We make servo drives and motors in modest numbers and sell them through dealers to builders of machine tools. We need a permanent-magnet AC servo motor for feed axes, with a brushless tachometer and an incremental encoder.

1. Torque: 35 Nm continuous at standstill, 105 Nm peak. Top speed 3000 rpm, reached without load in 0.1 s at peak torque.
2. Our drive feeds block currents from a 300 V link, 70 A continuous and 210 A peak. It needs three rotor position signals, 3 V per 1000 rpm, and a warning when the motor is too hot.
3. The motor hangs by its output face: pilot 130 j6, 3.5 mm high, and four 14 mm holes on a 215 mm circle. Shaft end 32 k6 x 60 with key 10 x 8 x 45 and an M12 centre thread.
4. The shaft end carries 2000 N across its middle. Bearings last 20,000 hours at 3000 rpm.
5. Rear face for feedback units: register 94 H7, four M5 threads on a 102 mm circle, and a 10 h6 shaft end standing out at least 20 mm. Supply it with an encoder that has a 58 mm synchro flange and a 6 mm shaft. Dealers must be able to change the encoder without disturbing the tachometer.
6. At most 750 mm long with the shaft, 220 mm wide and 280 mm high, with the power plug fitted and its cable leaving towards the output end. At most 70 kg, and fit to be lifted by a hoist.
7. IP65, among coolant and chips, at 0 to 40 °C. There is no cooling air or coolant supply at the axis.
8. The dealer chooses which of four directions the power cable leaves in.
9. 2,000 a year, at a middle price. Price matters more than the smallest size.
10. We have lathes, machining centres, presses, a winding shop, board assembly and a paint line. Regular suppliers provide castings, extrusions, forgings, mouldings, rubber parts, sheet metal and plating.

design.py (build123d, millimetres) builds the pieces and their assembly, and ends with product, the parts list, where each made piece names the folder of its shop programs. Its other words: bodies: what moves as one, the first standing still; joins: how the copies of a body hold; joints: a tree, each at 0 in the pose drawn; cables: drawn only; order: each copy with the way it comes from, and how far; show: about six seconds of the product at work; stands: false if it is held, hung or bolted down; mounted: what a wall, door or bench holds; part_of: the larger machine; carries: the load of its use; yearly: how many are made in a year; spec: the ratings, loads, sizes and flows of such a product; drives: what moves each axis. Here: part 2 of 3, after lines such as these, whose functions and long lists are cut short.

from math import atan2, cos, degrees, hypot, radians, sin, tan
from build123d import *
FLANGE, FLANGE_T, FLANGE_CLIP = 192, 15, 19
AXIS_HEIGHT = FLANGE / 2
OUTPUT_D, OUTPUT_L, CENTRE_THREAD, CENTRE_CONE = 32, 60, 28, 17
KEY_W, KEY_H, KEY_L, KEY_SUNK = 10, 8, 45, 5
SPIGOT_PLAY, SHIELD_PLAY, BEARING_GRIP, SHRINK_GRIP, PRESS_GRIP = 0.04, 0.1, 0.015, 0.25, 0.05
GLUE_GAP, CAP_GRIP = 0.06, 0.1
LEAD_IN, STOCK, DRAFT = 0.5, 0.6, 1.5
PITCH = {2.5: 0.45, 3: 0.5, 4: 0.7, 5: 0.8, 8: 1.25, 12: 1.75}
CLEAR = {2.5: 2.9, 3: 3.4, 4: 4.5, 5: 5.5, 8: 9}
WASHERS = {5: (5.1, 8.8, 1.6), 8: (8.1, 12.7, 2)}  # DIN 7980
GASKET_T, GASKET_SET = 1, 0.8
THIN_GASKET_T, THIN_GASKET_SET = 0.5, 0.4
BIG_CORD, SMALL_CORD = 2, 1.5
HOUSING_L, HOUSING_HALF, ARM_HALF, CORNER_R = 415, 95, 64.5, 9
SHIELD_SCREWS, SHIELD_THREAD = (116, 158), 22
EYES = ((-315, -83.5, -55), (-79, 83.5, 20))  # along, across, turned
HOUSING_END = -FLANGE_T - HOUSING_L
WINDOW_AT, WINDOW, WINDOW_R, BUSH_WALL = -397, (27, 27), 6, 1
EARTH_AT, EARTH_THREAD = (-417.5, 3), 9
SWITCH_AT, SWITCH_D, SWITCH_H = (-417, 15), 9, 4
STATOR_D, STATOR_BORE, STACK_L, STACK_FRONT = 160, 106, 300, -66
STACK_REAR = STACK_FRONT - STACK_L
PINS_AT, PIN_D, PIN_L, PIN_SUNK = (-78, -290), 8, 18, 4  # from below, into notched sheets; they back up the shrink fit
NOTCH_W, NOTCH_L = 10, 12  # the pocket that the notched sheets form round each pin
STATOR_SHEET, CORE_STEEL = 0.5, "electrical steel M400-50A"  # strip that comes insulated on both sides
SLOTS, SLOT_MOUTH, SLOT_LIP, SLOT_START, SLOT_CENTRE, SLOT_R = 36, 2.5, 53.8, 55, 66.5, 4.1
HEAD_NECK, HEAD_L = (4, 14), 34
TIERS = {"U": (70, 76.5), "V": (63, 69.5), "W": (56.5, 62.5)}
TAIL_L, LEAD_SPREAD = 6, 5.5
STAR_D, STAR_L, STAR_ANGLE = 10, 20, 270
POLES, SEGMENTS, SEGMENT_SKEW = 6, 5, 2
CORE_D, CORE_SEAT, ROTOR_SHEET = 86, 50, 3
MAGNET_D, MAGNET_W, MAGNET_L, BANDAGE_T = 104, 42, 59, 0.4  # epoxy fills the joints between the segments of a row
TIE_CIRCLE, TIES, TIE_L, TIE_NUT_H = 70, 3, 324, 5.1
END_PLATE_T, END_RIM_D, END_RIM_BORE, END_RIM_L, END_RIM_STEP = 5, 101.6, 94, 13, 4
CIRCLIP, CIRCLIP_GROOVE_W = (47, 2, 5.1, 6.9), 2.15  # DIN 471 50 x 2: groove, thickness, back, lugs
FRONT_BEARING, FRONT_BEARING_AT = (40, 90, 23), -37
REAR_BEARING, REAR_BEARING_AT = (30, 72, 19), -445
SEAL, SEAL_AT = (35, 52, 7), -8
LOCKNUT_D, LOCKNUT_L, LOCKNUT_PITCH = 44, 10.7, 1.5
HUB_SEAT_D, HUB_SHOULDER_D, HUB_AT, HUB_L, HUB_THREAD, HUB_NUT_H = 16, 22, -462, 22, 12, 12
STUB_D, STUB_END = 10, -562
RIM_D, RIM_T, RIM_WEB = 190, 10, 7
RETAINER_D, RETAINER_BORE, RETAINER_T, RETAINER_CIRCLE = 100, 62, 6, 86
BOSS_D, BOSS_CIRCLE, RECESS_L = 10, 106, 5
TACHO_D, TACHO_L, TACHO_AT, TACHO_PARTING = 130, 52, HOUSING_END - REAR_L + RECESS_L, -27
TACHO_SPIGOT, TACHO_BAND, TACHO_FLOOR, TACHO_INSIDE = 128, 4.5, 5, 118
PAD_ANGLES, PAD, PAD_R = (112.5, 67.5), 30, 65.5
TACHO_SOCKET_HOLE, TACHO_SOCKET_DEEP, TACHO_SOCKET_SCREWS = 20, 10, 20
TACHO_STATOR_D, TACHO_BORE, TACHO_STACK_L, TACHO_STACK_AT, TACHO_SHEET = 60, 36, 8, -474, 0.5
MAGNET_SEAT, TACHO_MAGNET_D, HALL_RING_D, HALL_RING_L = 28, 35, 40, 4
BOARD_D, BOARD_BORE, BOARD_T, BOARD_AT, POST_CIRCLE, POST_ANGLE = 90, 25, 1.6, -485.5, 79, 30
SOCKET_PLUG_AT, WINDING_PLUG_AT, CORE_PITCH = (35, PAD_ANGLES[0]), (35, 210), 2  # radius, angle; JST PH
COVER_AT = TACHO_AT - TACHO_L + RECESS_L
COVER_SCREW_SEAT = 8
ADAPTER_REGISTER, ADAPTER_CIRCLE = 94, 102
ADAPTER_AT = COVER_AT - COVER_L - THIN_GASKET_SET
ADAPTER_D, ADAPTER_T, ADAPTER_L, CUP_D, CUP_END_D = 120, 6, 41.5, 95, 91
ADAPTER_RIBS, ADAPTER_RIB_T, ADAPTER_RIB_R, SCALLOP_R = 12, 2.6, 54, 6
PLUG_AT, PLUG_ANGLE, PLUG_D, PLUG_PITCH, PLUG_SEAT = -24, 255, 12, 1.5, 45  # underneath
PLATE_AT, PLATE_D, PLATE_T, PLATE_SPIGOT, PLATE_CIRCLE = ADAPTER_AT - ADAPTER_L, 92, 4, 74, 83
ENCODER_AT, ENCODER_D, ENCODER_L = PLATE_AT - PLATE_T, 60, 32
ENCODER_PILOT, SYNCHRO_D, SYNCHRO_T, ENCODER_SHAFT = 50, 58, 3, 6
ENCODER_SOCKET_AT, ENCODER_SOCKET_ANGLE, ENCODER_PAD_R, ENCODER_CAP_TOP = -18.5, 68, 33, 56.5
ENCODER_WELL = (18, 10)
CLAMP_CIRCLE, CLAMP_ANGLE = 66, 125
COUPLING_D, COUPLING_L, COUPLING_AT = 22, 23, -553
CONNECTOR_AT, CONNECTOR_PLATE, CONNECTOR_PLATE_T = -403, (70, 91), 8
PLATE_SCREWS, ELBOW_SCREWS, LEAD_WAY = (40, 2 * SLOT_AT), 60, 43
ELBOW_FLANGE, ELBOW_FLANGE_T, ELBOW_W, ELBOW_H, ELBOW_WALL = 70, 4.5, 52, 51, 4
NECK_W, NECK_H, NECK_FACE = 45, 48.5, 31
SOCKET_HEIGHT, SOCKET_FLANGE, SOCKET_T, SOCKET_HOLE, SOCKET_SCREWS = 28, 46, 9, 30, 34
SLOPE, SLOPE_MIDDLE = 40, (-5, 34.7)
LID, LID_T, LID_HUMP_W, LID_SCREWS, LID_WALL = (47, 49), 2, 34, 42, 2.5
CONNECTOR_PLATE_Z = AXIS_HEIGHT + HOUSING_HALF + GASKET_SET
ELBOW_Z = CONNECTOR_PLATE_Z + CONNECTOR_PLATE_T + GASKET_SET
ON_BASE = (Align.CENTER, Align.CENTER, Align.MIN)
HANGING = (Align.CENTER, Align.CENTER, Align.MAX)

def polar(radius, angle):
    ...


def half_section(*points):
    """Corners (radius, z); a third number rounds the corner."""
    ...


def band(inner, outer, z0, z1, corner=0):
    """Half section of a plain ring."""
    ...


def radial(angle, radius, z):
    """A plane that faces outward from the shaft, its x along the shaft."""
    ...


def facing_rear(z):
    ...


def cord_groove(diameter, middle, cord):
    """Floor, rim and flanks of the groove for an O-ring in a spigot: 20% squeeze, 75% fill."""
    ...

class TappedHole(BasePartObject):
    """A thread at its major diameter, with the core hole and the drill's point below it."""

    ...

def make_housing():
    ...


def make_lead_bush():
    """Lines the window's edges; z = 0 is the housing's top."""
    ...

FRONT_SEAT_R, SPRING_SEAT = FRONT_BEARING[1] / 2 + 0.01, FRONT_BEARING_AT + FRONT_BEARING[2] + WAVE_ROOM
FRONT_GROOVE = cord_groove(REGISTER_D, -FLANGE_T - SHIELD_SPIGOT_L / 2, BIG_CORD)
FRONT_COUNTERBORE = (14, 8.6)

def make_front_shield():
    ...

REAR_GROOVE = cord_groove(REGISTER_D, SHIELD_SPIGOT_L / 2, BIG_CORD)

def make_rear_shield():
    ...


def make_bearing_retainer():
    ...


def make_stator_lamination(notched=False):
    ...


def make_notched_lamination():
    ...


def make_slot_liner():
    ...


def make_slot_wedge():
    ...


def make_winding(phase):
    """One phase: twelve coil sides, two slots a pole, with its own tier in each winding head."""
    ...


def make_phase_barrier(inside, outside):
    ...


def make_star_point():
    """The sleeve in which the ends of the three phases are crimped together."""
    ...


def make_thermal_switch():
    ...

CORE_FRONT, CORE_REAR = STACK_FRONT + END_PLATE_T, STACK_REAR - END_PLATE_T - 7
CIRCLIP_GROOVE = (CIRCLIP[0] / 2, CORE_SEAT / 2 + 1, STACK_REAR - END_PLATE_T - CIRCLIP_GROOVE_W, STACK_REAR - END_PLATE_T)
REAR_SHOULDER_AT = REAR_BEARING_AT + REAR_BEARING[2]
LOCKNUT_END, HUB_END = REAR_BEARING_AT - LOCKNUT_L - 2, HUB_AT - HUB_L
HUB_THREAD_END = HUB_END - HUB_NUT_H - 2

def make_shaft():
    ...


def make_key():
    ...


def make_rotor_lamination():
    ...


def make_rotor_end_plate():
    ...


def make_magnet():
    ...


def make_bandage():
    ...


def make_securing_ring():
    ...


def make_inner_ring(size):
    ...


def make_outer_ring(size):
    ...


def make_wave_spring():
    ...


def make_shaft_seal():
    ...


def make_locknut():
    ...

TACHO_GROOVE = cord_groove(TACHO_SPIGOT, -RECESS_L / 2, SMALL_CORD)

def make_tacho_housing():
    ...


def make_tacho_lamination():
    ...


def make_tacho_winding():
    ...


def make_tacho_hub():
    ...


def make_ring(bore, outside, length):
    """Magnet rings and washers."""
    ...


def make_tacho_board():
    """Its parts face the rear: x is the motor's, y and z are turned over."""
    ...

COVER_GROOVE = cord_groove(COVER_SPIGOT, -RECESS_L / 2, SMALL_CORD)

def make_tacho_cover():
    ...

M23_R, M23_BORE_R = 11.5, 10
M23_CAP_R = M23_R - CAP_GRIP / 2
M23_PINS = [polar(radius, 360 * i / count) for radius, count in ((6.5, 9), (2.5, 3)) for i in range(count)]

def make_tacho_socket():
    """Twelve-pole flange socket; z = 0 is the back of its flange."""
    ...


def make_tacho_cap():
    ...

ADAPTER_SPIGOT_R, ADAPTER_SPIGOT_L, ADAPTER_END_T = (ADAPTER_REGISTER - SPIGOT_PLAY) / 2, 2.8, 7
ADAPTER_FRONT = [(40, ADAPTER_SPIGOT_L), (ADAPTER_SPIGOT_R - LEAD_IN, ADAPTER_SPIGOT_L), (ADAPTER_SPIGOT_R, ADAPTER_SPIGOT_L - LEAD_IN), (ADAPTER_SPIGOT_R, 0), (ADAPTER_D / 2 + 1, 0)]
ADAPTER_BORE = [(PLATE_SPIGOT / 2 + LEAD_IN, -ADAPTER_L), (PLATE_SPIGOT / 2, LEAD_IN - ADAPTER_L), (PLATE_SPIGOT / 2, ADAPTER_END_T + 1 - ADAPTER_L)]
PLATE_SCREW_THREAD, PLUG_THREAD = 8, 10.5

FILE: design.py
def encoder_adapter_casting():
    k, cup, end = STOCK, CUP_D / 2, CUP_END_D / 2
    with BuildPart() as casting:
        with BuildSketch(facing_rear(1 - ADAPTER_T)), PolarLocations(50, ADAPTER_RIBS):
            Rectangle(13, ADAPTER_RIB_T)
        extrude(amount=ADAPTER_L - ADAPTER_T, taper=1)
        revolve(half_section((end - 1, 0), (ADAPTER_RIB_R, 0), (ADAPTER_RIB_R, -ADAPTER_T), (end, 0.5 - ADAPTER_L), (end - 1, 0.5 - ADAPTER_L)), Axis.Z, mode=Mode.INTERSECT)
        revolve(half_section(
            (42.3, ADAPTER_SPIGOT_L + k), (ADAPTER_SPIGOT_R + 0.4, ADAPTER_SPIGOT_L + k), (ADAPTER_SPIGOT_R + k, k), (ADAPTER_D / 2, k), (ADAPTER_D / 2 - 0.2, -ADAPTER_T, 0.8),
            (cup, -ADAPTER_T, 1), (end, -ADAPTER_L - k), (PLATE_SPIGOT / 2 - 0.9, -ADAPTER_L - k), (PLATE_SPIGOT / 2 - 0.5, ADAPTER_END_T - ADAPTER_L),
            (41, ADAPTER_END_T - ADAPTER_L, 1.5)), Axis.Z)
        with BuildSketch(Plane.XY.offset(ADAPTER_END_T - ADAPTER_L - 1)), PolarLocations(PLATE_CIRCLE / 2 - 0.2, 4):  # keep the plate's threads blind
            Circle(3.6)
        extrude(amount=5.5, taper=3)
        with BuildSketch(Plane.XY.offset(ADAPTER_END_T - ADAPTER_L - 1)), PolarLocations(PLUG_SEAT - 4.2, 1, PLUG_ANGLE):  # thread for the plug
            RectangleRounded(5, 19, 1.5)
        extrude(amount=ADAPTER_L - ADAPTER_END_T + PLUG_AT + 9, taper=DRAFT)
        with Locations((0, 0, -ADAPTER_T)), PolarLocations(ADAPTER_CIRCLE / 2, 4, 45):
            Cone(SCALLOP_R + 0.4, SCALLOP_R - 0.6, ADAPTER_L, align=HANGING, mode=Mode.SUBTRACT)
    return casting.part


def make_encoder_adapter():
    with BuildPart() as adapter:
        add(encoder_adapter_casting())
        revolve(half_section(*ADAPTER_FRONT, (ADAPTER_FRONT[-1][0], -ADAPTER_L), *ADAPTER_BORE), Axis.Z, mode=Mode.INTERSECT)
        with PolarLocations(ADAPTER_CIRCLE / 2, 4, 45):
            Hole(CLEAR[5] / 2, ADAPTER_T + 1)
        with Locations(facing_rear(-ADAPTER_L)), PolarLocations(PLATE_CIRCLE / 2, 4):
            TappedHole(3, PLATE_SCREW_THREAD)
        with Locations(radial(PLUG_ANGLE, PLUG_SEAT, PLUG_AT)):
            Cylinder(PLUG_D / 2 + 2, 5, align=ON_BASE, mode=Mode.SUBTRACT)
            TappedHole(PLUG_D, PLUG_THREAD, PLUG_PITCH)
    return adapter.part


def make_adapter_gasket():
    with BuildPart() as gasket:
        with BuildSketch():
            Circle(ADAPTER_D / 2 - 0.2)
            Circle(ADAPTER_REGISTER / 2 + 0.1, mode=Mode.SUBTRACT)
            with PolarLocations(ADAPTER_CIRCLE / 2, 4, 45):
                Circle(2.5, mode=Mode.SUBTRACT)  # close on the screws
        extrude(amount=THIN_GASKET_T)
    return gasket.part


PLATE_SPIGOT_R = (PLATE_SPIGOT - SPIGOT_PLAY) / 2
PLATE_OUTSIDE = [(PLATE_SPIGOT_R - 0.3, RECESS_L), (PLATE_SPIGOT_R, RECESS_L - 0.3), (PLATE_SPIGOT_R, 0), (PLATE_D / 2 - 0.4, 0), (PLATE_D / 2, -0.4), (PLATE_D / 2, 0.4 - PLATE_T), (PLATE_D / 2 - 0.4, -PLATE_T)]
PILOT_GROOVE = (ENCODER_PILOT / 2, ENCODER_PILOT / 2 + 2, -PLATE_T, 0.8 * SMALL_CORD - PLATE_T)  # the encoder's flange squeezes its O-ring
PLATE_INSIDE = [(PILOT_GROOVE[0], RECESS_L), (PILOT_GROOVE[0], PILOT_GROOVE[3] + 0.3), (PILOT_GROOVE[0] + 0.3, PILOT_GROOVE[3]), (PILOT_GROOVE[1], PILOT_GROOVE[3]), (PILOT_GROOVE[1], -PLATE_T)]
PLATE_GROOVE = cord_groove(PLATE_SPIGOT, RECESS_L / 2, SMALL_CORD)
CLAMP_THREAD, PLATE_COUNTERSINK = 6, 6.8


def make_encoder_plate():
    with BuildPart() as plate:
        revolve(half_section(*PLATE_OUTSIDE, *PLATE_INSIDE[::-1]), Axis.Z)
        revolve(band(*PLATE_GROOVE), Axis.Z, mode=Mode.SUBTRACT)
        with Locations(facing_rear(-PLATE_T)):
            with PolarLocations(PLATE_CIRCLE / 2, 4):
                CounterSinkHole(CLEAR[3] / 2, PLATE_COUNTERSINK / 2, counter_sink_angle=90)
            with PolarLocations(CLAMP_CIRCLE / 2, 3, -CLAMP_ANGLE):
                TappedHole(3, CLAMP_THREAD)
    return plate.part


ENCODER_PAD = radial(ENCODER_SOCKET_ANGLE, ENCODER_PAD_R, ENCODER_SOCKET_AT)


def make_encoder_case():
    pilot, r = ENCODER_PILOT / 2 - 0.02, ENCODER_D / 2
    with BuildPart() as case:
        revolve(half_section((ENCODER_SHAFT / 2 + 0.05, 3), (pilot, 3), (pilot, 0), (SYNCHRO_D / 2, 0), (SYNCHRO_D / 2, -SYNCHRO_T), (pilot, -SYNCHRO_T), (pilot, -2 * SYNCHRO_T - 0.5),
                             (r, -2 * SYNCHRO_T - 0.5), (r, 1.5 - ENCODER_L), (r - 1.5, -ENCODER_L), (0, -ENCODER_L), (0, -20), (10, -20), (10, -16), (ENCODER_SHAFT / 2 + 0.05, -16)), Axis.Z)
        with BuildSketch(ENCODER_PAD):
            RectangleRounded(24, 26, 2)
        extrude(amount=-9)
        with Locations(ENCODER_PAD):
            Hole(ENCODER_WELL[0] / 2, ENCODER_WELL[1])
    return case.part


def make_encoder_socket():
    """M23, twelve poles."""
    with BuildPart() as socket:
        revolve(half_section((0, 0), (M23_R, 0), (M23_R, 21), (M23_BORE_R, 21), (M23_BORE_R, 9), (0, 9)), Axis.Z)
        with Locations((0, 0, 9)), Locations(M23_PINS):
            Cylinder(0.5, 7, align=ON_BASE)
    return socket.part


def make_encoder_shaft():
    """With the disc that it carries."""
    with BuildPart() as shaft:
        revolve(half_section((0, 13), (ENCODER_SHAFT / 2 - 0.3, 13), (ENCODER_SHAFT / 2, 12.7), (ENCODER_SHAFT / 2, -16.1), (9.5, -16.1), (9.5, -19.9), (0, -19.9)), Axis.Z)
    return shaft.part


def make_encoder_cap():
    """z = 0 is its top."""
    with BuildPart() as cap:
        revolve(half_section((0, 0), (14.2, 0), (14.5, -0.3), (14.5, -1.2), (12.6, -1.2), (12.9, -21), (M23_CAP_R, -21), (M23_CAP_R, -2.5), (0, -2.5)), Axis.Z)
    return cap.part


def make_synchro_clamp():
    """z = 0 is the plate; its rim bears on the synchro flange."""
    foot = CLAMP_CIRCLE / 2 - SYNCHRO_D / 2 - 0.1
    with BuildPart() as clamp:
        revolve(half_section((1.6, 0.2), (foot, 0.2), (foot, SYNCHRO_T), (5.5, SYNCHRO_T), (5.5, SYNCHRO_T + 1.2), (1.6, SYNCHRO_T + 1.2)), Axis.Z)
    return clamp.part


def make_coupling():
    """Bellows between two slit clamp hubs; z = 0 is the motor's end."""
    r, hub = COUPLING_D / 2, 8.5
    bellows = [(r - 1 - 2.5 * (i % 4 in (0, 3)), -hub - 0.5 - (i // 2) * (COUPLING_L - 2 * hub - 1) / 5) for i in range(12)]
    with BuildPart() as coupling:
        revolve(half_section((STUB_D / 2, 0), (r, 0), (r, -hub), (r - 3.5, -hub), *bellows, (r - 3.5, hub - COUPLING_L), (r, hub - COUPLING_L), (r, -COUPLING_L),
                             (ENCODER_SHAFT / 2, -COUPLING_L), (ENCODER_SHAFT / 2, hub - COUPLING_L), (6.5, hub - COUPLING_L), (6.5, -hub), (STUB_D / 2, -hub)), Axis.Z)
        for z in (1 - hub / 2, hub / 2 - 1 - COUPLING_L):
            with Locations((0, r / 2 + 1, z)):
                Box(1, r, hub - 2, mode=Mode.SUBTRACT)
            with Locations(Plane((-4, 8, z), z_dir=(-1, 0, 0))):
                Cylinder(2, 6, align=ON_BASE, mode=Mode.SUBTRACT)
    return coupling.part


def make_access_plug():
    # A key reaches the coupling through its hole
    with BuildPart() as plug:
        revolve(half_section((0, -6), (PLUG_D / 2, -6), (PLUG_D / 2, 0), (7.5, 0), (7.5, 1.2), (6.9, 1.8), (0, 1.8)), Axis.Z)
        with Locations((0, 0, 0.8)):
            Box(9, 1.2, 2, align=ON_BASE, mode=Mode.SUBTRACT)
    return plug.part


# ---------------------------------------------------------------- power connector

PLATE_COUNTERBORE = (10, 5.2)
SLOPE_PLANE = Plane((SLOPE_MIDDLE[0], 0, SLOPE_MIDDLE[1]), x_dir=(cos(radians(SLOPE)), 0, sin(radians(SLOPE))), z_dir=(-sin(radians(SLOPE)), 0, cos(radians(SLOPE))))
NECK_PLANE = Plane((NECK_FACE, 0, SOCKET_HEIGHT), x_dir=(0, 1, 0), z_dir=(1, 0, 0))
LID_THREAD, NECK_THREAD, LID_OPENING = 8, 4.5, (39, 33)


def make_connector_plate():
    with BuildPart() as plate:
        with BuildSketch():
            RectangleRounded(*CONNECTOR_PLATE, 1)
            RectangleRounded(LEAD_WAY, LEAD_WAY, 7, mode=Mode.SUBTRACT)
        extrude(amount=CONNECTOR_PLATE_T)
        with Locations((0, 0, CONNECTOR_PLATE_T)):
            with GridLocations(*PLATE_SCREWS, 2, 2):
                CounterBoreHole(CLEAR[5] / 2, PLATE_COUNTERBORE[0] / 2, PLATE_COUNTERBORE[1])
            with GridLocations(ELBOW_SCREWS, ELBOW_SCREWS, 2, 2):
                Hole(2.5)
    return plate.part


def make_plate_gasket():
    overhang = HOUSING_END - CONNECTOR_AT + CONNECTOR_PLATE[0] / 2
    with BuildPart() as gasket:
        with BuildSketch():
            with Locations((overhang / 2, 0)):
                RectangleRounded(CONNECTOR_PLATE[0] - overhang, CONNECTOR_PLATE[1], 1)
            RectangleRounded(LEAD_WAY, LEAD_WAY, 7, mode=Mode.SUBTRACT)
            with GridLocations(*PLATE_SCREWS, 2, 2):
                Circle(CLEAR[5] / 2, mode=Mode.SUBTRACT)
        extrude(amount=GASKET_T)
    return gasket.part


def make_elbow_gasket():
    with BuildPart() as gasket:
        with BuildSketch():
            RectangleRounded(ELBOW_FLANGE, ELBOW_FLANGE, 3)
            RectangleRounded(LEAD_WAY, LEAD_WAY, 7, mode=Mode.SUBTRACT)
            with GridLocations(ELBOW_SCREWS, ELBOW_SCREWS, 2, 2):
                Circle(CLEAR[5] / 2, mode=Mode.SUBTRACT)
        extrude(amount=GASKET_T)
    return gasket.part


def power_elbow_room():
    """The inside, up to the lid's face, with a rib on each side for the lid's screws."""
    room = ELBOW_W - 2 * ELBOW_WALL + 1
    with BuildPart() as inside:
        with BuildSketch() as plan:
            with Locations((0.75, 0)):
                RectangleRounded(room + 1.5, room, 3)
            with Locations([(SLOPE_MIDDLE[0] + 3, side * (room / 2 + 1)) for side in (-1, 1)]):
                RectangleRounded(15, 9.4, 2.5, mode=Mode.SUBTRACT)
        extrude(amount=ELBOW_H - ELBOW_WALL, taper=DRAFT)
        split(bisect_by=SLOPE_PLANE, keep=Keep.BOTTOM)
    return inside.part


def power_elbow_casting():
    room = power_elbow_room()
    with BuildPart() as casting:
        with BuildSketch():
            RectangleRounded(ELBOW_W + 0.5, ELBOW_W + 0.5, 5)
        extrude(amount=ELBOW_H, taper=1)
        fillet(casting.edges().group_by(Axis.Z)[-1], 2.5)
        split(bisect_by=SLOPE_PLANE, keep=Keep.BOTTOM)
        with BuildSketch(), Locations((NECK_FACE - 3, 0)):
            RectangleRounded(12, NECK_W + 1.6, 1.5)
        extrude(amount=NECK_H, taper=1)
        split(bisect_by=NECK_PLANE, keep=Keep.BOTTOM)
        with BuildSketch():
            RectangleRounded(ELBOW_FLANGE, ELBOW_FLANGE, 3)
        extrude(amount=ELBOW_FLANGE_T, taper=2)
        fillet(casting.faces().filter_by(Plane.XY).sort_by(Axis.Z)[1].inner_wires().edges(), 1.5)
        add(room, mode=Mode.SUBTRACT)
        with Locations(NECK_PLANE):
            Cone(SOCKET_HOLE / 2, SOCKET_HOLE / 2 + 0.5, 10, align=HANGING, mode=Mode.SUBTRACT)
    return casting.part


def make_power_elbow():
    with BuildPart() as elbow:
        add(power_elbow_casting())
        with GridLocations(ELBOW_SCREWS, ELBOW_SCREWS, 2, 2):
            Hole(CLEAR[5] / 2, ELBOW_FLANGE_T + 1)
        with Locations(NECK_PLANE), GridLocations(SOCKET_SCREWS, SOCKET_SCREWS, 2, 2):
            TappedHole(3, NECK_THREAD)
        with Locations(SLOPE_PLANE), GridLocations(0, LID_SCREWS, 1, 2):
            TappedHole(3, LID_THREAD)
    return elbow.part


LID_PLANE = SLOPE_PLANE.offset(GASKET_SET)


def lid_hump(inset):
    """The lid's hump, which fills the elbow's cut corner; with an inset, the room under it."""
    side = [(16, ELBOW_H - inset), (-13 + 0.4 * inset, ELBOW_H - inset), (-19.5 + inset, 46 - 0.5 * inset), (-24 + inset, 16), (16, 16)]
    with BuildPart() as hump:
        with BuildSketch():
            Rectangle(LID[0] + 2 - 4 * inset, LID_HUMP_W - 2 * inset)
        extrude(amount=30, taper=2.5)
        extrude(half_section(*[tuple(LID_PLANE.to_local_coords(Vector(x, 0, z)))[::2] for x, z in side]), LID_HUMP_W, both=True, mode=Mode.INTERSECT)
    return hump.part


def elbow_lid_casting():
    outside, inside = lid_hump(0), lid_hump(LID_WALL)
    with BuildPart() as casting:
        add(outside)
        fillet(casting.edges().filter_by(lambda e: e.center().Z > 5), 1.5)
        with BuildSketch():
            Rectangle(LID[0] - 1, LID[1])
        extrude(amount=40, taper=2, mode=Mode.INTERSECT)
        with BuildSketch():
            RectangleRounded(*LID, 2)
        extrude(amount=LID_T, taper=3)
        add(inside, mode=Mode.SUBTRACT)
    return casting.part


def make_elbow_lid():
    with BuildPart() as lid:
        add(elbow_lid_casting())
        with GridLocations(0, LID_SCREWS, 1, 2):
            Hole(CLEAR[3] / 2)
    return lid.part


def make_lid_gasket():
    with BuildPart() as gasket:
        with BuildSketch():
            RectangleRounded(*LID, 2)
            RectangleRounded(*LID_OPENING, 2, mode=Mode.SUBTRACT)
            with GridLocations(0, LID_SCREWS, 1, 2):
                Circle(CLEAR[3] / 2, mode=Mode.SUBTRACT)
        extrude(amount=GASKET_T)
    return gasket.part


def make_power_socket_gasket():
    with BuildPart() as gasket:
        with BuildSketch():
            RectangleRounded(SOCKET_FLANGE - 0.4, SOCKET_FLANGE - 0.4, 3)
            Circle(SOCKET_HOLE / 2 + 0.5, mode=Mode.SUBTRACT)
            with GridLocations(SOCKET_SCREWS, SOCKET_SCREWS, 2, 2):
                Circle(CLEAR[3] / 2, mode=Mode.SUBTRACT)
        extrude(amount=GASKET_T)
    return gasket.part


def make_tacho_socket_gasket():
    with BuildPart() as gasket:
        with BuildSketch():
            RectangleRounded(PAD - 0.5, PAD - 0.5, 2)
            Circle(TACHO_SOCKET_HOLE / 2 - 0.15, mode=Mode.SUBTRACT)
            with GridLocations(TACHO_SOCKET_SCREWS, TACHO_SOCKET_SCREWS, 2, 2):
                Circle(1.5, mode=Mode.SUBTRACT)
        extrude(amount=THIN_GASKET_T)
    return gasket.part


INSERT_D, INSERT_BACK, CONTACT_BACK, SOCKET_L, SOCKET_BARREL = 27, -3, -6, 27, 41
POWER_CONTACTS = {"U": (LEAD_SPREAD, -LEAD_SPREAD), "V": (-LEAD_SPREAD, -LEAD_SPREAD), "W": (LEAD_SPREAD, LEAD_SPREAD), "PE": (-LEAD_SPREAD, LEAD_SPREAD)}
SIGNAL_CONTACTS = [(11, 0), (-11, 0)]


def make_power_socket():
    with BuildPart() as socket:
        with BuildSketch():
            RectangleRounded(SOCKET_FLANGE, SOCKET_FLANGE, 3)
        extrude(amount=SOCKET_T)
        with BuildSketch(Plane.XY.offset(SOCKET_T / 2)):
            Rectangle(SOCKET_FLANGE + 1, SOCKET_FLANGE + 1)
            RectangleRounded(SOCKET_FLANGE - 1.2, SOCKET_FLANGE - 1.2, 2.4, mode=Mode.SUBTRACT)
        extrude(amount=0.8, mode=Mode.SUBTRACT)
        with Locations((0, SOCKET_FLANGE / 2 - 0.5, 0)):  # lug for the seal wire
            with Locations((0, 0, 2.5)):
                Box(9, 3.5, 5)
        revolve(band(0, SOCKET_BARREL / 2, SOCKET_T, SOCKET_L), Axis.Z)
        revolve(band(0, SOCKET_HOLE / 2 - 0.2, INSERT_BACK, 0), Axis.Z)
        revolve(half_section((0, INSERT_BACK), (INSERT_D / 2, INSERT_BACK), (INSERT_D / 2, 11), (18, 11), (18, SOCKET_L), (0, SOCKET_L)), Axis.Z, mode=Mode.SUBTRACT)
        with Locations((0, 0, SOCKET_T)), GridLocations(SOCKET_SCREWS, SOCKET_SCREWS, 2, 2):
            CounterBoreHole(CLEAR[3] / 2, 3, 3.4)
    return socket.part


def make_power_insert():
    with BuildPart() as insert:
        revolve(band(0, INSERT_D / 2, INSERT_BACK, 11), Axis.Z)
        with Locations(*POWER_CONTACTS.values()):
            Hole(3)
        with Locations(*SIGNAL_CONTACTS):
            Hole(1.2)
    return insert.part


def make_contact(barrel, pin):
    with BuildPart() as contact:
        revolve(half_section((0, CONTACT_BACK), (barrel / 2, CONTACT_BACK), (barrel / 2, 11), (pin / 2, 11), (pin / 2, 23), (pin / 4, 24), (0, 24)), Axis.Z)
    return contact.part


def make_power_cap():
    with BuildPart() as cap:
        revolve(half_section(((SOCKET_BARREL - CAP_GRIP) / 2, SOCKET_T), (23.3, SOCKET_T), (23.3, SOCKET_T + 1.5), (22.8, SOCKET_L + 2), (21.3, SOCKET_L + 3.5), (0, SOCKET_L + 3.5),
                             (0, SOCKET_L + 1.5), ((SOCKET_BARREL - CAP_GRIP) / 2, SOCKET_L + 1.5)), Axis.Z)
    return cap.part


LUG_REACH, LUG_T, LUG_H = EARTH_AT[1] + LEAD_SPREAD + 1, 1, 9


def make_earth_lug():
    with BuildPart() as lug:
        with BuildSketch():
            SlotCenterPoint((0, -LUG_REACH / 2), (0, 0), 9)
            Circle(2.65, mode=Mode.SUBTRACT)
        extrude(amount=LUG_T)
        with Locations((0, -LUG_REACH, 0)):
            Cylinder(3.3, LUG_H, align=ON_BASE)
    return lug.part


# ---------------------------------------------------------------- standard parts

def make_cap_screw(size, length):
    """ISO 4762."""
    head, key = {2.5: (4.5, 2), 3: (5.5, 2.5), 4: (7, 3), 5: (8.5, 4), 8: (13, 6)}[size]
    with BuildPart() as screw:
        Cylinder(head / 2, size, align=ON_BASE)
        chamfer(screw.edges().sort_by(Axis.Z)[-1], size / 10)
        Cylinder(size / 2, length, align=HANGING)
        chamfer(screw.edges().sort_by(Axis.Z)[0], min(0.12 * size, 0.6))
        with BuildSketch(Plane.XY.offset(size)):
            RegularPolygon(key / 2, 6, major_radius=False)
        extrude(amount=-0.55 * size, mode=Mode.SUBTRACT)
    return screw.part


def make_pan_screw(size, length):
    """ISO 7045."""
    head, high = {2.5: (5, 2.1), 3: (5.6, 2.4)}[size]
    with BuildPart() as screw:
        Cylinder(head / 2, high, align=ON_BASE)
        fillet(screw.edges().sort_by(Axis.Z)[-1], high / 2)
        Cylinder(size / 2, length, align=HANGING)
        chamfer(screw.edges().sort_by(Axis.Z)[0], 0.12 * size)
        with Locations((0, 0, high)), PolarLocations(0, 2, 0, 180):
            Box(size, 0.6, high, mode=Mode.SUBTRACT)
    return screw.part


def make_countersunk_screw(length):
    """ISO 10642 M3."""
    with BuildPart() as screw:
        revolve(half_section((0, 0), (3.36, 0), (1.5, -1.86), (1.5, 0.3 - length), (1.2, -length), (0, -length)), Axis.Z)
        with BuildSketch():
            RegularPolygon(1, 6, major_radius=False)
        extrude(amount=-1.3, mode=Mode.SUBTRACT)
    return screw.part


def make_nut(size, flats, high):
    with BuildPart() as nut:
        with BuildSketch():
            RegularPolygon(flats / 2, 6, major_radius=False)
        extrude(amount=high)
        revolve(half_section((size / 2, 0), (flats / 2, 0), (flats / 2 + high / 2, high / 2), (flats / 2, high), (size / 2, high)), Axis.Z, mode=Mode.INTERSECT)
    return nut.part


def make_stator_pin():
    """ISO 2338."""
    with BuildPart() as pin:
        Cylinder(PIN_D / 2, PIN_L, align=ON_BASE)
        chamfer(pin.edges().filter_by(GeomType.CIRCLE), 0.4)
    return pin.part


def make_circlip():
    """DIN 471 for the core's seat, its lugs on +x."""
    bore, thick, back, lug = CIRCLIP
    with BuildPart() as clip:
        with BuildSketch():
            with Locations((-1, 0)):
                Circle(bore / 2 + back - 1)
            with Locations((bore / 2, 0)):
                RectangleRounded(2 * lug, 16, 2)
            with Locations([(bore / 2 + lug / 2, side * 5) for side in (-1, 1)]):
                Circle(1.25, mode=Mode.SUBTRACT)
            Circle(bore / 2, mode=Mode.SUBTRACT)
            Rectangle(bore, 4, align=(Align.MIN, Align.CENTER), mode=Mode.SUBTRACT)
        extrude(amount=thick)
    return clip.part


def make_tie_rod():
    with BuildPart() as rod:
        Cylinder(2.5, TIE_L, align=HANGING)
        chamfer(rod.edges().filter_by(GeomType.CIRCLE), 0.6)
    return rod.part


def make_o_ring(groove, cord):
    with BuildPart() as ring:
        Torus(groove[0] + cord / 2, cord / 2)
    return ring.part


def make_lifting_eye():
    """DIN 580 M8."""
    with BuildPart() as eye:
        revolve(half_section((0, -13), (3.4, -13), (4, -12.4), (4, 0), (10, 0), (10, 3.5), (7, 7), (0, 7.5)), Axis.Z)
        with Locations(Plane.XZ.shift_origin((0, 0, 18.3))):
            Torus(14, 4)
    return eye.part


# ---------------------------------------------------------------- assembly

MOTOR = Plane.YZ.location * Pos(0, AXIS_HEIGHT, 0)
OVER = Rot(180, 0, 0)
STATOR_SHEETS, ROTOR_SHEETS, TACHO_SHEETS = round(STACK_L / STATOR_SHEET), round(STACK_L / ROTOR_SHEET), round(TACHO_STACK_L / TACHO_SHEET)
STACK_MIDDLE = STACK_FRONT - STACK_L / 2
SHEET_PLACES = [STACK_REAR + i * STATOR_SHEET for i in range(STATOR_SHEETS)]
NOTCHED_PLACES = [z for z in SHEET_PLACES if any(abs(z + STATOR_SHEET / 2 - pin) < NOTCH_L / 2 for pin in PINS_AT)]
PLAIN_PLACES = [z for z in SHEET_PLACES if z not in NOTCHED_PLACES]
TIER_MIDDLE = STACK_L / 2 + (HEAD_NECK[1] + HEAD_L) / 2
HEAD_END = STACK_REAR - HEAD_L
HEAD_SWITCH_AT = (16, 70)
STAR = MOTOR * Pos(0, 0, HEAD_END - STAR_D / 2) * Rot(0, 0, STAR_ANGLE) * Pos(sum(TIERS["V"]) / 2, -STAR_L / 2) * Rot(-90, 0, 0)
ELBOW = Pos(CONNECTOR_AT, 0, ELBOW_Z)
SOCKET = ELBOW * NECK_PLANE.offset(GASKET_SET).location
TACHO_PAD = MOTOR * radial(PAD_ANGLES[0], PAD_R - 0.5, TACHO_AT + TACHO_PARTING).location
ENCODER_SOCKET = MOTOR * Pos(0, 0, ENCODER_AT) * ENCODER_PAD.location
TOP = AXIS_HEIGHT + HOUSING_HALF
THIN_SQUEEZE, SQUEEZE = (THIN_GASKET_SET - THIN_GASKET_T) / 2, (GASKET_SET - GASKET_T) / 2


def at(z, angle=0):
    return MOTOR * Pos(0, 0, z) * Rot(0, 0, angle)


def round_the_shaft(circle, count, start, z):
    return [at(z) * Pos(*polar(circle / 2, start + 360 * i / count)) for i in range(count)]


def corners(x, y):
    return GridLocations(x, y, 2, 2).local_locations


def groove_middle(groove):
    return (groove[2] + groove[3]) / 2


if __name__ == "__main__":
    stator_lamination, rotor_lamination, tacho_lamination = make_stator_lamination(), make_rotor_lamination(), make_tacho_lamination()
    notched_lamination, stator_pin = make_notched_lamination(), make_stator_pin()
    liner, wedge, magnet, switch = make_slot_liner(), make_slot_wedge(), make_magnet(), make_thermal_switch()
    inner_barrier, outer_barrier = make_phase_barrier("W", "V"), make_phase_barrier("V", "U")
    end_plate, securing_ring, tie_rod, tie_nut = make_rotor_end_plate(), make_securing_ring(), make_tie_rod(), make_nut(5, 8, TIE_NUT_H)
    shield_ring, spring_washer, eye, clamp = make_o_ring(FRONT_GROOVE, BIG_CORD), make_ring(*WASHERS[8]), make_lifting_eye(), make_synchro_clamp()
    m8x25, m8x30, m5x16, m5x12, m4x16, m3x10 = (make_cap_screw(*size) for size in ((8, 25), (8, 30), (5, 16), (5, 12), (4, 16), (3, 10)))
    pan_m3, pan_m2, countersunk = make_pan_screw(3, 8), make_pan_screw(2.5, 6), make_countersunk_screw(10)
    power_contact, signal_contact = make_contact(6, 3.6), make_contact(2.4, 1.6)
    assembly = Compound(children=[
        at(-FLANGE_T) * make_housing(),  # Housing-1
        at(0) * make_front_shield(),  # Front shield-1
        at(HOUSING_END) * make_rear_shield(),  # Rear shield-1
        *[at(-FRONT_COUNTERBORE[1]) * place * m8x25 for place in corners(*SHIELD_SCREWS)],  # Front shield screw
        *[at(HOUSING_END - RIM_T) * place * OVER * spring_washer for place in corners(*SHIELD_SCREWS)],  # Spring washer
        *[at(HOUSING_END - RIM_T - WASHERS[8][2]) * place * OVER * m8x30 for place in corners(*SHIELD_SCREWS)],  # Rear shield screw
        *[at(z) * shield_ring for z in (groove_middle(FRONT_GROOVE), HOUSING_END + groove_middle(REAR_GROOVE))],  # Shield O-ring
        *[Pos(x, y, AXIS_HEIGHT + ARM_HALF) * Rot(0, 0, turned) * eye for x, y, turned in EYES],  # Lifting eye
        *[at(z) * stator_lamination for z in PLAIN_PLACES],  # Stator lamination
        *[at(z) * notched_lamination for z in NOTCHED_PLACES],  # Notched lamination
        *[MOTOR * radial(270, STATOR_D / 2 - PIN_SUNK, z).location * stator_pin for z in PINS_AT],  # Stator pin
        Pos(WINDOW_AT, 0, TOP) * make_lead_bush(),  # Lead bush-1
        *[at(STACK_MIDDLE, 360 * i / SLOTS) * liner for i in range(SLOTS)],  # Slot liner
        *[at(STACK_MIDDLE, 360 * i / SLOTS) * wedge for i in range(SLOTS)],  # Slot wedge
        at(STACK_MIDDLE) * make_winding("U"),  # Winding U-1
        at(STACK_MIDDLE) * make_winding("V"),  # Winding V-1
        at(STACK_MIDDLE) * make_winding("W"),  # Winding W-1
        *[at(STACK_MIDDLE + way * TIER_MIDDLE) * inner_barrier for way in (1, -1)],  # Inner phase barrier
        *[at(STACK_MIDDLE + way * TIER_MIDDLE) * outer_barrier for way in (1, -1)],  # Outer phase barrier
        STAR * make_star_point(),  # Star point-1
        at(HEAD_END) * Pos(*HEAD_SWITCH_AT) * OVER * switch,  # Thermal switch-1
        Pos(*SWITCH_AT, TOP - SWITCH_H) * switch,  # Thermal switch-2
        at(0) * make_shaft(),  # Shaft-1
        MOTOR * radial(90, OUTPUT_D / 2 - KEY_SUNK, OUTPUT_L / 2).location * make_key(),  # Key-1
        *[at(STACK_FRONT - (i + 1) * ROTOR_SHEET) * rotor_lamination for i in range(ROTOR_SHEETS)],  # Rotor lamination
        *[place * end_plate for place in (at(STACK_FRONT), at(STACK_REAR) * Rot(0, 180, 0))],  # Rotor end plate
        at(CIRCLIP_GROOVE[3] - CIRCLIP[1], 210) * make_circlip(),  # Circlip-1
        *[place * tie_rod for place in round_the_shaft(TIE_CIRCLE, TIES, 30, STACK_MIDDLE + TIE_L / 2)],  # Tie rod
        *[place * tie_nut for z in (CORE_FRONT, STACK_REAR - END_PLATE_T - TIE_NUT_H) for place in round_the_shaft(TIE_CIRCLE, TIES, 30, z)],  # Tie nut
        *[at(STACK_FRONT - i * STACK_L / SEGMENTS - MAGNET_L, 360 * pole / POLES + SEGMENT_SKEW * i) * magnet for pole in range(POLES) for i in range(SEGMENTS)],  # Magnet
        at(STACK_MIDDLE) * make_bandage(),  # Bandage-1
        *[place * securing_ring for place in (at(STACK_FRONT + END_RIM_L), at(STACK_REAR - END_RIM_L) * OVER)],  # Securing ring
        at(FRONT_BEARING_AT) * make_inner_ring(FRONT_BEARING),  # Front bearing inner-1
        at(FRONT_BEARING_AT) * make_outer_ring(FRONT_BEARING),  # Front bearing outer-1
        at(SPRING_SEAT) * OVER * make_wave_spring(),  # Wave spring-1
        at(SEAL_AT) * make_shaft_seal(),  # Shaft seal-1
        at(REAR_BEARING_AT) * make_inner_ring(REAR_BEARING),  # Rear bearing inner-1
        at(REAR_BEARING_AT) * make_outer_ring(REAR_BEARING),  # Rear bearing outer-1
        at(REAR_SHOULDER_AT) * make_bearing_retainer(),  # Bearing retainer-1
        *[place * m5x16 for place in round_the_shaft(RETAINER_CIRCLE, 4, 0, REAR_SHOULDER_AT + RETAINER_T)],  # Retainer screw
        at(REAR_BEARING_AT - LOCKNUT_L) * make_locknut(),  # Locknut-1
        at(TACHO_AT) * make_tacho_housing(),  # Tacho housing-1
        at(TACHO_AT + groove_middle(TACHO_GROOVE)) * make_o_ring(TACHO_GROOVE, SMALL_CORD),  # Tacho O-ring-1
        *[place * OVER * m5x12 for place in round_the_shaft(BOSS_CIRCLE, 4, 45, TACHO_AT - TACHO_FLOOR)],  # Tacho screw
        *[at(TACHO_STACK_AT + i * TACHO_SHEET) * tacho_lamination for i in range(TACHO_SHEETS)],  # Tacho lamination
        at(TACHO_STACK_AT + TACHO_STACK_L / 2) * make_tacho_winding(),  # Tacho winding-1
        at(HUB_AT) * make_tacho_hub(),  # Tacho hub-1
        at(TACHO_STACK_AT) * make_ring(MAGNET_SEAT, TACHO_MAGNET_D, TACHO_STACK_L),  # Tacho magnet-1
        at(HUB_END) * make_ring(MAGNET_SEAT, HALL_RING_D, HALL_RING_L),  # Commutation magnet-1
        at(HUB_END - HUB_NUT_H) * make_nut(HUB_THREAD, 19, HUB_NUT_H),  # Hub nut-1
        at(BOARD_AT) * OVER * make_tacho_board(),  # Tacho board-1
        *[place * OVER * pan_m3 for place in round_the_shaft(POST_CIRCLE, 3, POST_ANGLE, BOARD_AT - BOARD_T)],  # Board screw
        TACHO_PAD * Pos(0, 0, THIN_SQUEEZE) * make_tacho_socket_gasket(),  # Tacho socket gasket-1
        TACHO_PAD * Pos(0, 0, THIN_GASKET_SET) * make_tacho_socket(),  # Tacho socket-1
        *[TACHO_PAD * Pos(0, 0, THIN_GASKET_SET + 2) * place * pan_m2 for place in corners(TACHO_SOCKET_SCREWS, TACHO_SOCKET_SCREWS)],  # Tacho socket screw
        TACHO_PAD * Pos(0, 0, THIN_GASKET_SET + 4.8) * make_tacho_cap(),  # Tacho cap-1
        at(COVER_AT) * make_tacho_cover(),  # Tacho cover-1
        at(COVER_AT + groove_middle(COVER_GROOVE)) * make_o_ring(COVER_GROOVE, SMALL_CORD),  # Cover O-ring-1
        *[place * OVER * m4x16 for place in round_the_shaft(BOSS_CIRCLE, 4, 0, COVER_AT - COVER_SCREW_SEAT)],  # Cover screw
        at(ADAPTER_AT + THIN_SQUEEZE) * make_adapter_gasket(),  # Adapter gasket-1
        at(ADAPTER_AT) * make_encoder_adapter(),  # Encoder adapter-1
        *[place * OVER * m5x16 for place in round_the_shaft(ADAPTER_CIRCLE, 4, 45, ADAPTER_AT - ADAPTER_T)],  # Adapter screw
        MOTOR * radial(PLUG_ANGLE, PLUG_SEAT, ADAPTER_AT + PLUG_AT).location * make_access_plug(),  # Access plug-1
        at(PLATE_AT) * make_encoder_plate(),  # Encoder plate-1
        at(PLATE_AT + groove_middle(PLATE_GROOVE)) * make_o_ring(PLATE_GROOVE, SMALL_CORD),  # Plate O-ring-1
        at(PLATE_AT + groove_middle(PILOT_GROOVE)) * make_o_ring(PILOT_GROOVE, SMALL_CORD),  # Encoder O-ring-1
        *[place * OVER * countersunk for place in round_the_shaft(PLATE_CIRCLE, 4, 0, ENCODER_AT)],  # Encoder plate screw
        at(ENCODER_AT) * make_encoder_case(),  # Encoder case-1
        at(ENCODER_AT) * make_encoder_shaft(),  # Encoder shaft-1
        ENCODER_SOCKET * make_encoder_socket(),  # Encoder socket-1
        *[place * OVER * clamp for place in round_the_shaft(CLAMP_CIRCLE, 3, CLAMP_ANGLE, ENCODER_AT)],  # Synchro clamp
        *[place * OVER * pan_m3 for place in round_the_shaft(CLAMP_CIRCLE, 3, CLAMP_ANGLE, ENCODER_AT - SYNCHRO_T - 1.2)],  # Clamp screw

        at(COUPLING_AT, PLUG_ANGLE - 180) * make_coupling(),  # Coupling-1
        ENCODER_SOCKET * Pos(0, 0, ENCODER_CAP_TOP - ENCODER_PAD_R) * make_encoder_cap(),  # Encoder cap-1
        Pos(*EARTH_AT, TOP) * make_earth_lug(),  # Earth lug-1
        Pos(*EARTH_AT, TOP + LUG_T) * make_ring(*WASHERS[5]),  # Earth washer-1
        Pos(*EARTH_AT, TOP + LUG_T + WASHERS[5][2]) * make_cap_screw(5, 10),  # Earth screw-1
        Pos(CONNECTOR_AT, 0, TOP + SQUEEZE) * make_plate_gasket(),  # Plate gasket-1
        Pos(CONNECTOR_AT, 0, CONNECTOR_PLATE_Z) * make_connector_plate(),  # Connector plate-1
        *[Pos(CONNECTOR_AT, 0, CONNECTOR_PLATE_Z + CONNECTOR_PLATE_T - PLATE_COUNTERBORE[1]) * place * m5x16 for place in corners(*PLATE_SCREWS)],  # Connector plate screw
        ELBOW * Pos(0, 0, SQUEEZE - GASKET_SET) * make_elbow_gasket(),  # Elbow gasket-1
        ELBOW * make_power_elbow(),  # Power elbow-1
        *[ELBOW * Pos(0, 0, ELBOW_FLANGE_T) * place * m5x12 for place in corners(ELBOW_SCREWS, ELBOW_SCREWS)],  # Elbow screw
        ELBOW * SLOPE_PLANE.offset(SQUEEZE).location * make_lid_gasket(),  # Lid gasket-1
        ELBOW * LID_PLANE.location * make_elbow_lid(),  # Elbow lid-1
        *[ELBOW * LID_PLANE.location * Pos(0, side * LID_SCREWS / 2, LID_T) * pan_m3 for side in (-1, 1)],  # Lid screw
        ELBOW * NECK_PLANE.offset(SQUEEZE).location * make_power_socket_gasket(),  # Power socket gasket-1
        SOCKET * make_power_socket(),  # Power socket-1
        SOCKET * make_power_insert(),  # Power insert-1
        *[SOCKET * Pos(*place) * power_contact for place in POWER_CONTACTS.values()],  # Power contact
        *[SOCKET * Pos(*place) * signal_contact for place in SIGNAL_CONTACTS],  # Signal contact
        *[SOCKET * Pos(0, 0, SOCKET_T - 3.4) * place * m3x10 for place in corners(SOCKET_SCREWS, SOCKET_SCREWS)],  # Power socket screw
        SOCKET * make_power_cap(),  # Power cap-1
    ])


# ---------------------------------------------------------------- product

PAINT, BLACK_STEEL = "#34353b paint", "blackened steel"
FRONT, REAR, UP = [1, 0, 0], [-1, 0, 0], [0, 0, 1]


def copies(name, count, first=1):
    return [f"{name}-{i}" for i in range(first, first + count)]


def made(name, material, finish, **more):
    return {name: {"folder": name.lower().replace(" ", "_"), "material": material, "finish": finish, **more}}


def bought(name, what, finish=None, material=None, grams=None, **more):
    return {name: {key: value for key, value in dict(bought=what, finish=finish, material=material, grams=grams, **more).items() if value}}


def thread(male, d, pitch, z0, z1):
    return {"male": male, "d": d, "pitch": pitch, "from": [0, 0, z0], "to": [0, 0, z1]}


def o_ring(name, groove, cord):
    """The stock ring of the next whole millimetre down, stretched a little onto its groove."""
    return bought(name, f"ORING {int(2 * groove[0])}x{cord:g}")


def put(names, way, travel):
    return {"put": [names] if isinstance(names, str) else names, "from": list(way), "travel": travel}


def wound(name):
    return {"put": [name], "in_place": "wound"}


def outward(angle):
    return [0, *polar(1, angle)]


def point(radius, angle, z):
    y, up = polar(radius, angle)
    return [z, y, AXIS_HEIGHT + up]


def cable(d, finish, *stations):
    return {"d": d, "finish": finish, "through": [["stator", list(place), list(way)] for place, way in stations]}


def contact_back(place):
    return tuple((SOCKET * Pos(*place, CONTACT_BACK)).position)


def phase_lead(phase, x):
    """Up from the winding head, through the window, and forward into its contact."""
    end = contact_back(POWER_CONTACTS[phase])
    return cable(5, "black rubber", ((x, end[1], AXIS_HEIGHT + TIERS["U"][1] - 0.3), UP), ((x, end[1], end[2] - (end[0] - x)), UP), (end, FRONT))


def star_lead(phase, seat):
    """From the end of a phase, along the winding head, into its seat in the sleeve."""
    start = STAR_ANGLE - 35
    return cable(4, "black rubber", (point(sum(TIERS[phase]) / 2, start, HEAD_END), Vector(outward(start + 90)) + Vector(REAR) / 2),
                 ((STAR * Pos(*polar(2.4, seat))).position, outward(STAR_ANGLE + 90)))


def loom(plug, colours, start):
    """Cores side by side, from their start (radius, z) round the board's rim and into their plug."""
    (radius, angle), rim, top = plug, BOARD_D / 2 + 3.5, BOARD_FACE - 11
    across, inward = Vector(outward(angle + 90)), outward(angle + 180)
    if start[0] > rim:
        way = [(*start, inward), (rim + 2, start[1] - 6.5, REAR)]
    else:
        way = [(*start, outward(angle)), (rim - 6, start[1], outward(angle)), (rim, start[1] - 6, REAR)]
    way += [(rim, top, REAR), ((rim + radius) / 2, top - (rim - radius) / 2, inward), (radius, top, FRONT), (radius, BOARD_FACE, FRONT)]
    return [cable(1, f"{colour} rubber", *[(Vector(point(r, angle, z)) + across * CORE_PITCH * ((len(colours) - 1) / 2 - i), heading) for r, z, heading in way])
            for i, colour in enumerate(colours)]


STATOR_PACK = [f"Notched lamination-{NOTCHED_PLACES.index(z) + 1}" if z in NOTCHED_PLACES else f"Stator lamination-{PLAIN_PLACES.index(z) + 1}" for z in SHEET_PLACES]
ROTOR_PACK, TACHO_PACK = copies("Rotor lamination", ROTOR_SHEETS), copies("Tacho lamination", TACHO_SHEETS)
LINERS, WEDGES, MAGNETS = copies("Slot liner", SLOTS), copies("Slot wedge", SLOTS), copies("Magnet", POLES * SEGMENTS)
SLOT_WINDINGS = [f"Winding {'UUWWVV'[slot % 6]}-1" for slot in range(SLOTS)]
WINDING_WIRE = "enamelled copper wire 1.25 mm, grade 2, class F, 8 in hand"
FRONT_BEARING_NAME, REAR_BEARING_NAME = "deep-groove ball bearing 6308-2RS C3, 40 x 90 x 23", "deep-groove ball bearing 6306-2RS C3, 30 x 72 x 19"
ENCODER_NAME = "incremental encoder, 58 mm synchro flange, 5 V 0.6 W, 2500 lines, IP65, with M23 socket"
POWER_SOCKET_NAME = "round flange socket, 4 x 80 A 600 V and 2 signal contacts, IP65"
TAIL_AT = HEAD_END - TAIL_L / 2
BOARD_FACE = BOARD_AT - BOARD_T

product = {
    "name": "AC servo motor, frame 112 D, 35 N m, 3000 rpm",
    "yearly": 2000,
    "part_of": "machine tool feed axis",
    "pieces": {
        **made("Housing", "aluminium 6063-T6", PAINT),
        **made("Front shield", "aluminium A356", PAINT),
        **made("Rear shield", "aluminium A380", PAINT),
        **made("Bearing retainer", "mild steel S235", "zinc steel"),
        **made("Stator lamination", CORE_STEEL, "steel"),
        **made("Notched lamination", CORE_STEEL, "steel"),
        **made("Lead bush", "silicone", "black rubber"),
        **made("Slot liner", "PET", "#e8dfc0 plastic"),
        **made("Slot wedge", "phenolic laminate", "#8a5a2b plastic"),
        **made("Shaft", "steel C45", "steel", threads=[thread(True, REAR_BEARING[0], LOCKNUT_PITCH, REAR_BEARING_AT - 0.5, LOCKNUT_END), thread(True, HUB_THREAD, 1, HUB_END - 1.5, HUB_THREAD_END)]),
        **made("Rotor lamination", "steel DC01", "steel"),
        **made("Rotor end plate", "aluminium 6061-T6", "aluminium"),
        **made("Securing ring", "stainless steel 304", "stainless steel"),
        **made("Tacho housing", "aluminium A380", PAINT),
        **made("Tacho lamination", CORE_STEEL, "steel"),
        **made("Tacho hub", "free-cutting steel 11SMnPb30", BLACK_STEEL),
        **made("Tacho board", "FR4", "green"),
        **made("Tacho cover", "aluminium A380", PAINT),
        **made("Encoder adapter", "aluminium A380", PAINT),
        **made("Encoder plate", "aluminium 6061-T6", PAINT),
        **made("Connector plate", "aluminium 6061-T6", PAINT),
        **made("Power elbow", "aluminium A380", PAINT),
        **made("Elbow lid", "aluminium A380", PAINT),
        **{name: piece for gasket in ("Plate", "Elbow", "Lid", "Power socket", "Tacho socket", "Adapter") for name, piece in made(f"{gasket} gasket", "rubber NBR", "black rubber").items()},
        **{name: piece for phase in TIERS for name, piece in bought(f"Winding {phase}", WINDING_WIRE, "copper", "copper", 2150).items()},
        **bought("Inner phase barrier", "aramid insulating tape 18 mm, class F", "#e8dfc0 plastic", "aramid paper", 3),
        **bought("Outer phase barrier", "aramid insulating tape 18 mm, class F", "#e8dfc0 plastic", "aramid paper", 3),
        **bought("Star point", "insulated parallel crimp connector 35 mm2", "#b8452e plastic", "copper", 10),
        **bought("Thermal switch", "bimetal thermal switch 145 C, normally closed, 250 V 2.5 A", "white plastic", "PBT-GF30", 2),
        **bought("Magnet", f"ferrite arc magnet Y30H-2 (320 kA/m), R52 x R43 x 42 x {MAGNET_L}", "#3d3d40 plastic", "ferrite", 113),
        **bought("Bandage", "glass banding tape with epoxy, 0.08 mm, five layers", "#c9b878 plastic", "epoxy composite", 80),
        **bought("Circlip", "retaining ring DIN 471 50 x 2", BLACK_STEEL, "spring steel"),
        **bought("Stator pin", f"ISO2338 {PIN_D}x{PIN_L}"),
        **bought("Tie rod", f"ROD M5x{TIE_L}"),
        **bought("Tie nut", "all-metal lock nut ISO 7042 M5", "zinc steel", "bolt steel 23MnB4", threads=[thread(False, 5, PITCH[5], 0, TIE_NUT_H)]),
        **bought("Key", "parallel key DIN 6885 A 10 x 8 x 45", "steel", "steel C45"),
        **bought("Front bearing inner", FRONT_BEARING_NAME, "steel", "bearing steel 100Cr6", 190),
        **bought("Front bearing outer", FRONT_BEARING_NAME, "steel", "bearing steel 100Cr6", 440),
        **bought("Rear bearing inner", REAR_BEARING_NAME, "steel", "bearing steel 100Cr6", 105),
        **bought("Rear bearing outer", REAR_BEARING_NAME, "steel", "bearing steel 100Cr6", 245),
        **bought("Wave spring", "wave spring washer 78 x 89 x 0.8, free height 6, 400 N", BLACK_STEEL, "spring steel", flexible=True),
        **bought("Shaft seal", "radial shaft seal DIN 3760 A 35 x 52 x 7", "#5a3a2a rubber", "rubber FKM", 14),
        **bought("Locknut", "self-locking slotted nut GUK M30 x 1.5", "steel", "steel C45", threads=[thread(False, REAR_BEARING[0], LOCKNUT_PITCH, 0, LOCKNUT_L)]),
        **bought("Tacho winding", "enamelled copper wire 0.3 mm, grade 2, 180 turns a phase", "copper", "copper", 27),
        **bought("Tacho magnet", "six-pole ring magnet 35 x 28 x 8", "#3d3d40 plastic", "ferrite", 14),
        **bought("Commutation magnet", "six-pole ring magnet 40 x 28 x 4, axial", "#3d3d40 plastic", "ferrite", 13),
        **bought("Hub nut", "nylon-insert nut DIN 985 M12 x 1", "zinc steel", "bolt steel 23MnB4", threads=[thread(False, HUB_THREAD, 1, 0, HUB_NUT_H)]),
        **bought("Tacho socket", "M23 flange socket, 12 poles, IP65", PAINT, "zinc", 45),
        **bought("Tacho cap", "protective cap M23, fluted", "#3c3d42 plastic", "LDPE"),
        **bought("Encoder case", ENCODER_NAME, PAINT, "aluminium A380", 255),
        **bought("Encoder socket", ENCODER_NAME, PAINT, "zinc", 25),
        **bought("Encoder shaft", ENCODER_NAME, "stainless steel", "stainless steel 303", 20),
        **bought("Encoder cap", "protective cap M23, flanged", "#c9ccd2 plastic", "LDPE"),
        **bought("Synchro clamp", "synchro flange clamp for M3", BLACK_STEEL, "free-cutting steel 11SMnPb30"),
        **bought("Coupling", "bellows coupling with clamp hubs, bores 10 and 6, 22 x 23", "stainless steel", "stainless steel 304", 25),
        **bought("Access plug", "blanking plug M12 x 1.5 with moulded sealing lip, IP68", "#34353b plastic", "PA6", threads=[thread(True, PLUG_D, PLUG_PITCH, 0, -6)]),
        **bought("Power socket", POWER_SOCKET_NAME, PAINT, "aluminium A380"),
        **bought("Power insert", POWER_SOCKET_NAME, "#2f5d46 plastic", "PBT-GF30 V0"),
        **bought("Power contact", POWER_SOCKET_NAME, "silver", "brass C360"),
        **bought("Signal contact", POWER_SOCKET_NAME, "silver", "brass C360"),
        **bought("Power cap", "protective cap 41 mm", "#4a4c50 plastic", "LDPE"),
        **bought("Earth lug", "angled ring cable lug 10 mm2, M5", "tin", "copper"),
        **bought("Lifting eye", "eye bolt DIN 580 M8", PAINT, "forged steel C15E", 60, threads=[thread(True, 8, PITCH[8], 0, -13)]),
        **bought("Spring washer", "spring washer DIN 7980 for M8", PAINT, "spring steel"),
        **o_ring("Shield O-ring", FRONT_GROOVE, BIG_CORD),
        **o_ring("Tacho O-ring", TACHO_GROOVE, SMALL_CORD),
        **o_ring("Cover O-ring", COVER_GROOVE, SMALL_CORD),
        **o_ring("Plate O-ring", PLATE_GROOVE, SMALL_CORD),
        **o_ring("Encoder O-ring", PILOT_GROOVE, SMALL_CORD),
        # Screws without a spring washer go in with thread locker, and the stator pins with sealant.
        **bought("Front shield screw", "ISO4762 M8x25", BLACK_STEEL),
        **bought("Rear shield screw", "ISO4762 M8x30", PAINT),
        **bought("Retainer screw", "ISO4762 M5x16"),
        **bought("Tacho screw", "ISO4762 M5x12"),
        **bought("Board screw", "ISO7045 M3x8"),
        **bought("Tacho socket screw", "ISO7045 M2.5x6", PAINT),
        **bought("Cover screw", "ISO4762 M4x16"),
        **bought("Adapter screw", "ISO4762 M5x16", PAINT),
        **bought("Encoder plate screw", "ISO10642 M3x10", PAINT),
        **bought("Clamp screw", "ISO7045 M3x8", PAINT),
        **bought("Earth screw", "ISO4762 M5x10"),
        **bought("Earth washer", "spring washer DIN 7980 for M5", "zinc steel", "spring steel"),
        **bought("Connector plate screw", "ISO4762 M5x16", PAINT),
        **bought("Elbow screw", "ISO4762 M5x12", PAINT),
        **bought("Lid screw", "ISO7045 M3x8", PAINT),
        **bought("Power socket screw", "ISO4762 M3x10", PAINT),
    },
    "bodies": {
        "stator": ["Housing-1"],
        "rotor": ["Shaft-1", "Key-1", *ROTOR_PACK, *copies("Rotor end plate", 2), "Circlip-1", *copies("Tie rod", TIES), *copies("Tie nut", 2 * TIES), *MAGNETS, "Bandage-1",
                  *copies("Securing ring", 2), "Front bearing inner-1", "Rear bearing inner-1", "Locknut-1", "Tacho hub-1", "Tacho magnet-1", "Commutation magnet-1",
                  "Hub nut-1", "Coupling-1", "Encoder shaft-1"],
    },
    "joins": [
        # The housing is heated to 150 C and shrunk on the stator pack
        *[[sheet, "Housing-1", "press"] for sheet in STATOR_PACK],
        *[[pin, "Housing-1", "press"] for pin in copies("Stator pin", len(PINS_AT))], ["Lead bush-1", "Housing-1", "press"],
        # Impregnating resin bonds liners, windings, wedges and barriers. Liners and magnets are bonded to every sheet that they touch, and joined to one
        *[[liner, STATOR_PACK[0], "glue"] for liner in LINERS],
        *[[piece, winding, "glue"] for pieces in (LINERS, WEDGES) for piece, winding in zip(pieces, SLOT_WINDINGS)],
        *[[barrier, "Winding V-1", "glue"] for barrier in (*copies("Inner phase barrier", 2), *copies("Outer phase barrier", 2))],
        ["Star point-1", "Winding V-1", "glue"], ["Thermal switch-1", "Winding U-1", "glue"], ["Thermal switch-2", "Housing-1", "glue"],
        *[[piece, "Shaft-1", "press"] for piece in (*ROTOR_PACK, *copies("Rotor end plate", 2), "Front bearing inner-1", "Rear bearing inner-1", "Key-1")],
        *[[magnet, ROTOR_PACK[i % SEGMENTS * ROTOR_SHEETS // SEGMENTS], "glue"] for i, magnet in enumerate(MAGNETS)],
        *[[magnet, "Bandage-1", "glue"] for magnet in MAGNETS],
        *[[ring, "Bandage-1", "glue"] for ring in copies("Securing ring", 2)], ["Circlip-1", "Shaft-1", "snap"],
        ["Shaft seal-1", "Front shield-1", "press"],
        *[[sheet, "Tacho housing-1", "glue"] for sheet in TACHO_PACK],
        ["Tacho winding-1", TACHO_PACK[0], "glue"], ["Tacho magnet-1", "Tacho hub-1", "glue"], ["Commutation magnet-1", "Tacho hub-1", "glue"],
        *[[clamp, "Encoder case-1", "clamp"] for clamp in copies("Synchro clamp", 3)],
        ["Coupling-1", "Shaft-1", "clamp"], ["Coupling-1", "Encoder shaft-1", "clamp"],
        ["Tacho cap-1", "Tacho socket-1", "press"], ["Encoder cap-1", "Encoder socket-1", "press"], ["Power cap-1", "Power socket-1", "press"],
    ],
    "joints": [{"name": "shaft", "type": "hinge", "on": "stator", "moves": "rotor", "at": [0, 0, AXIS_HEIGHT], "axis": FRONT}],
    # All three windings and all thirty magnets drive it; one of each is named
    "drives": [{"joint": "shaft", "by": ["Winding W-1", "Magnet-1"], "rated": 35, "peak": 105, "speed": 18000, "brake": False}],
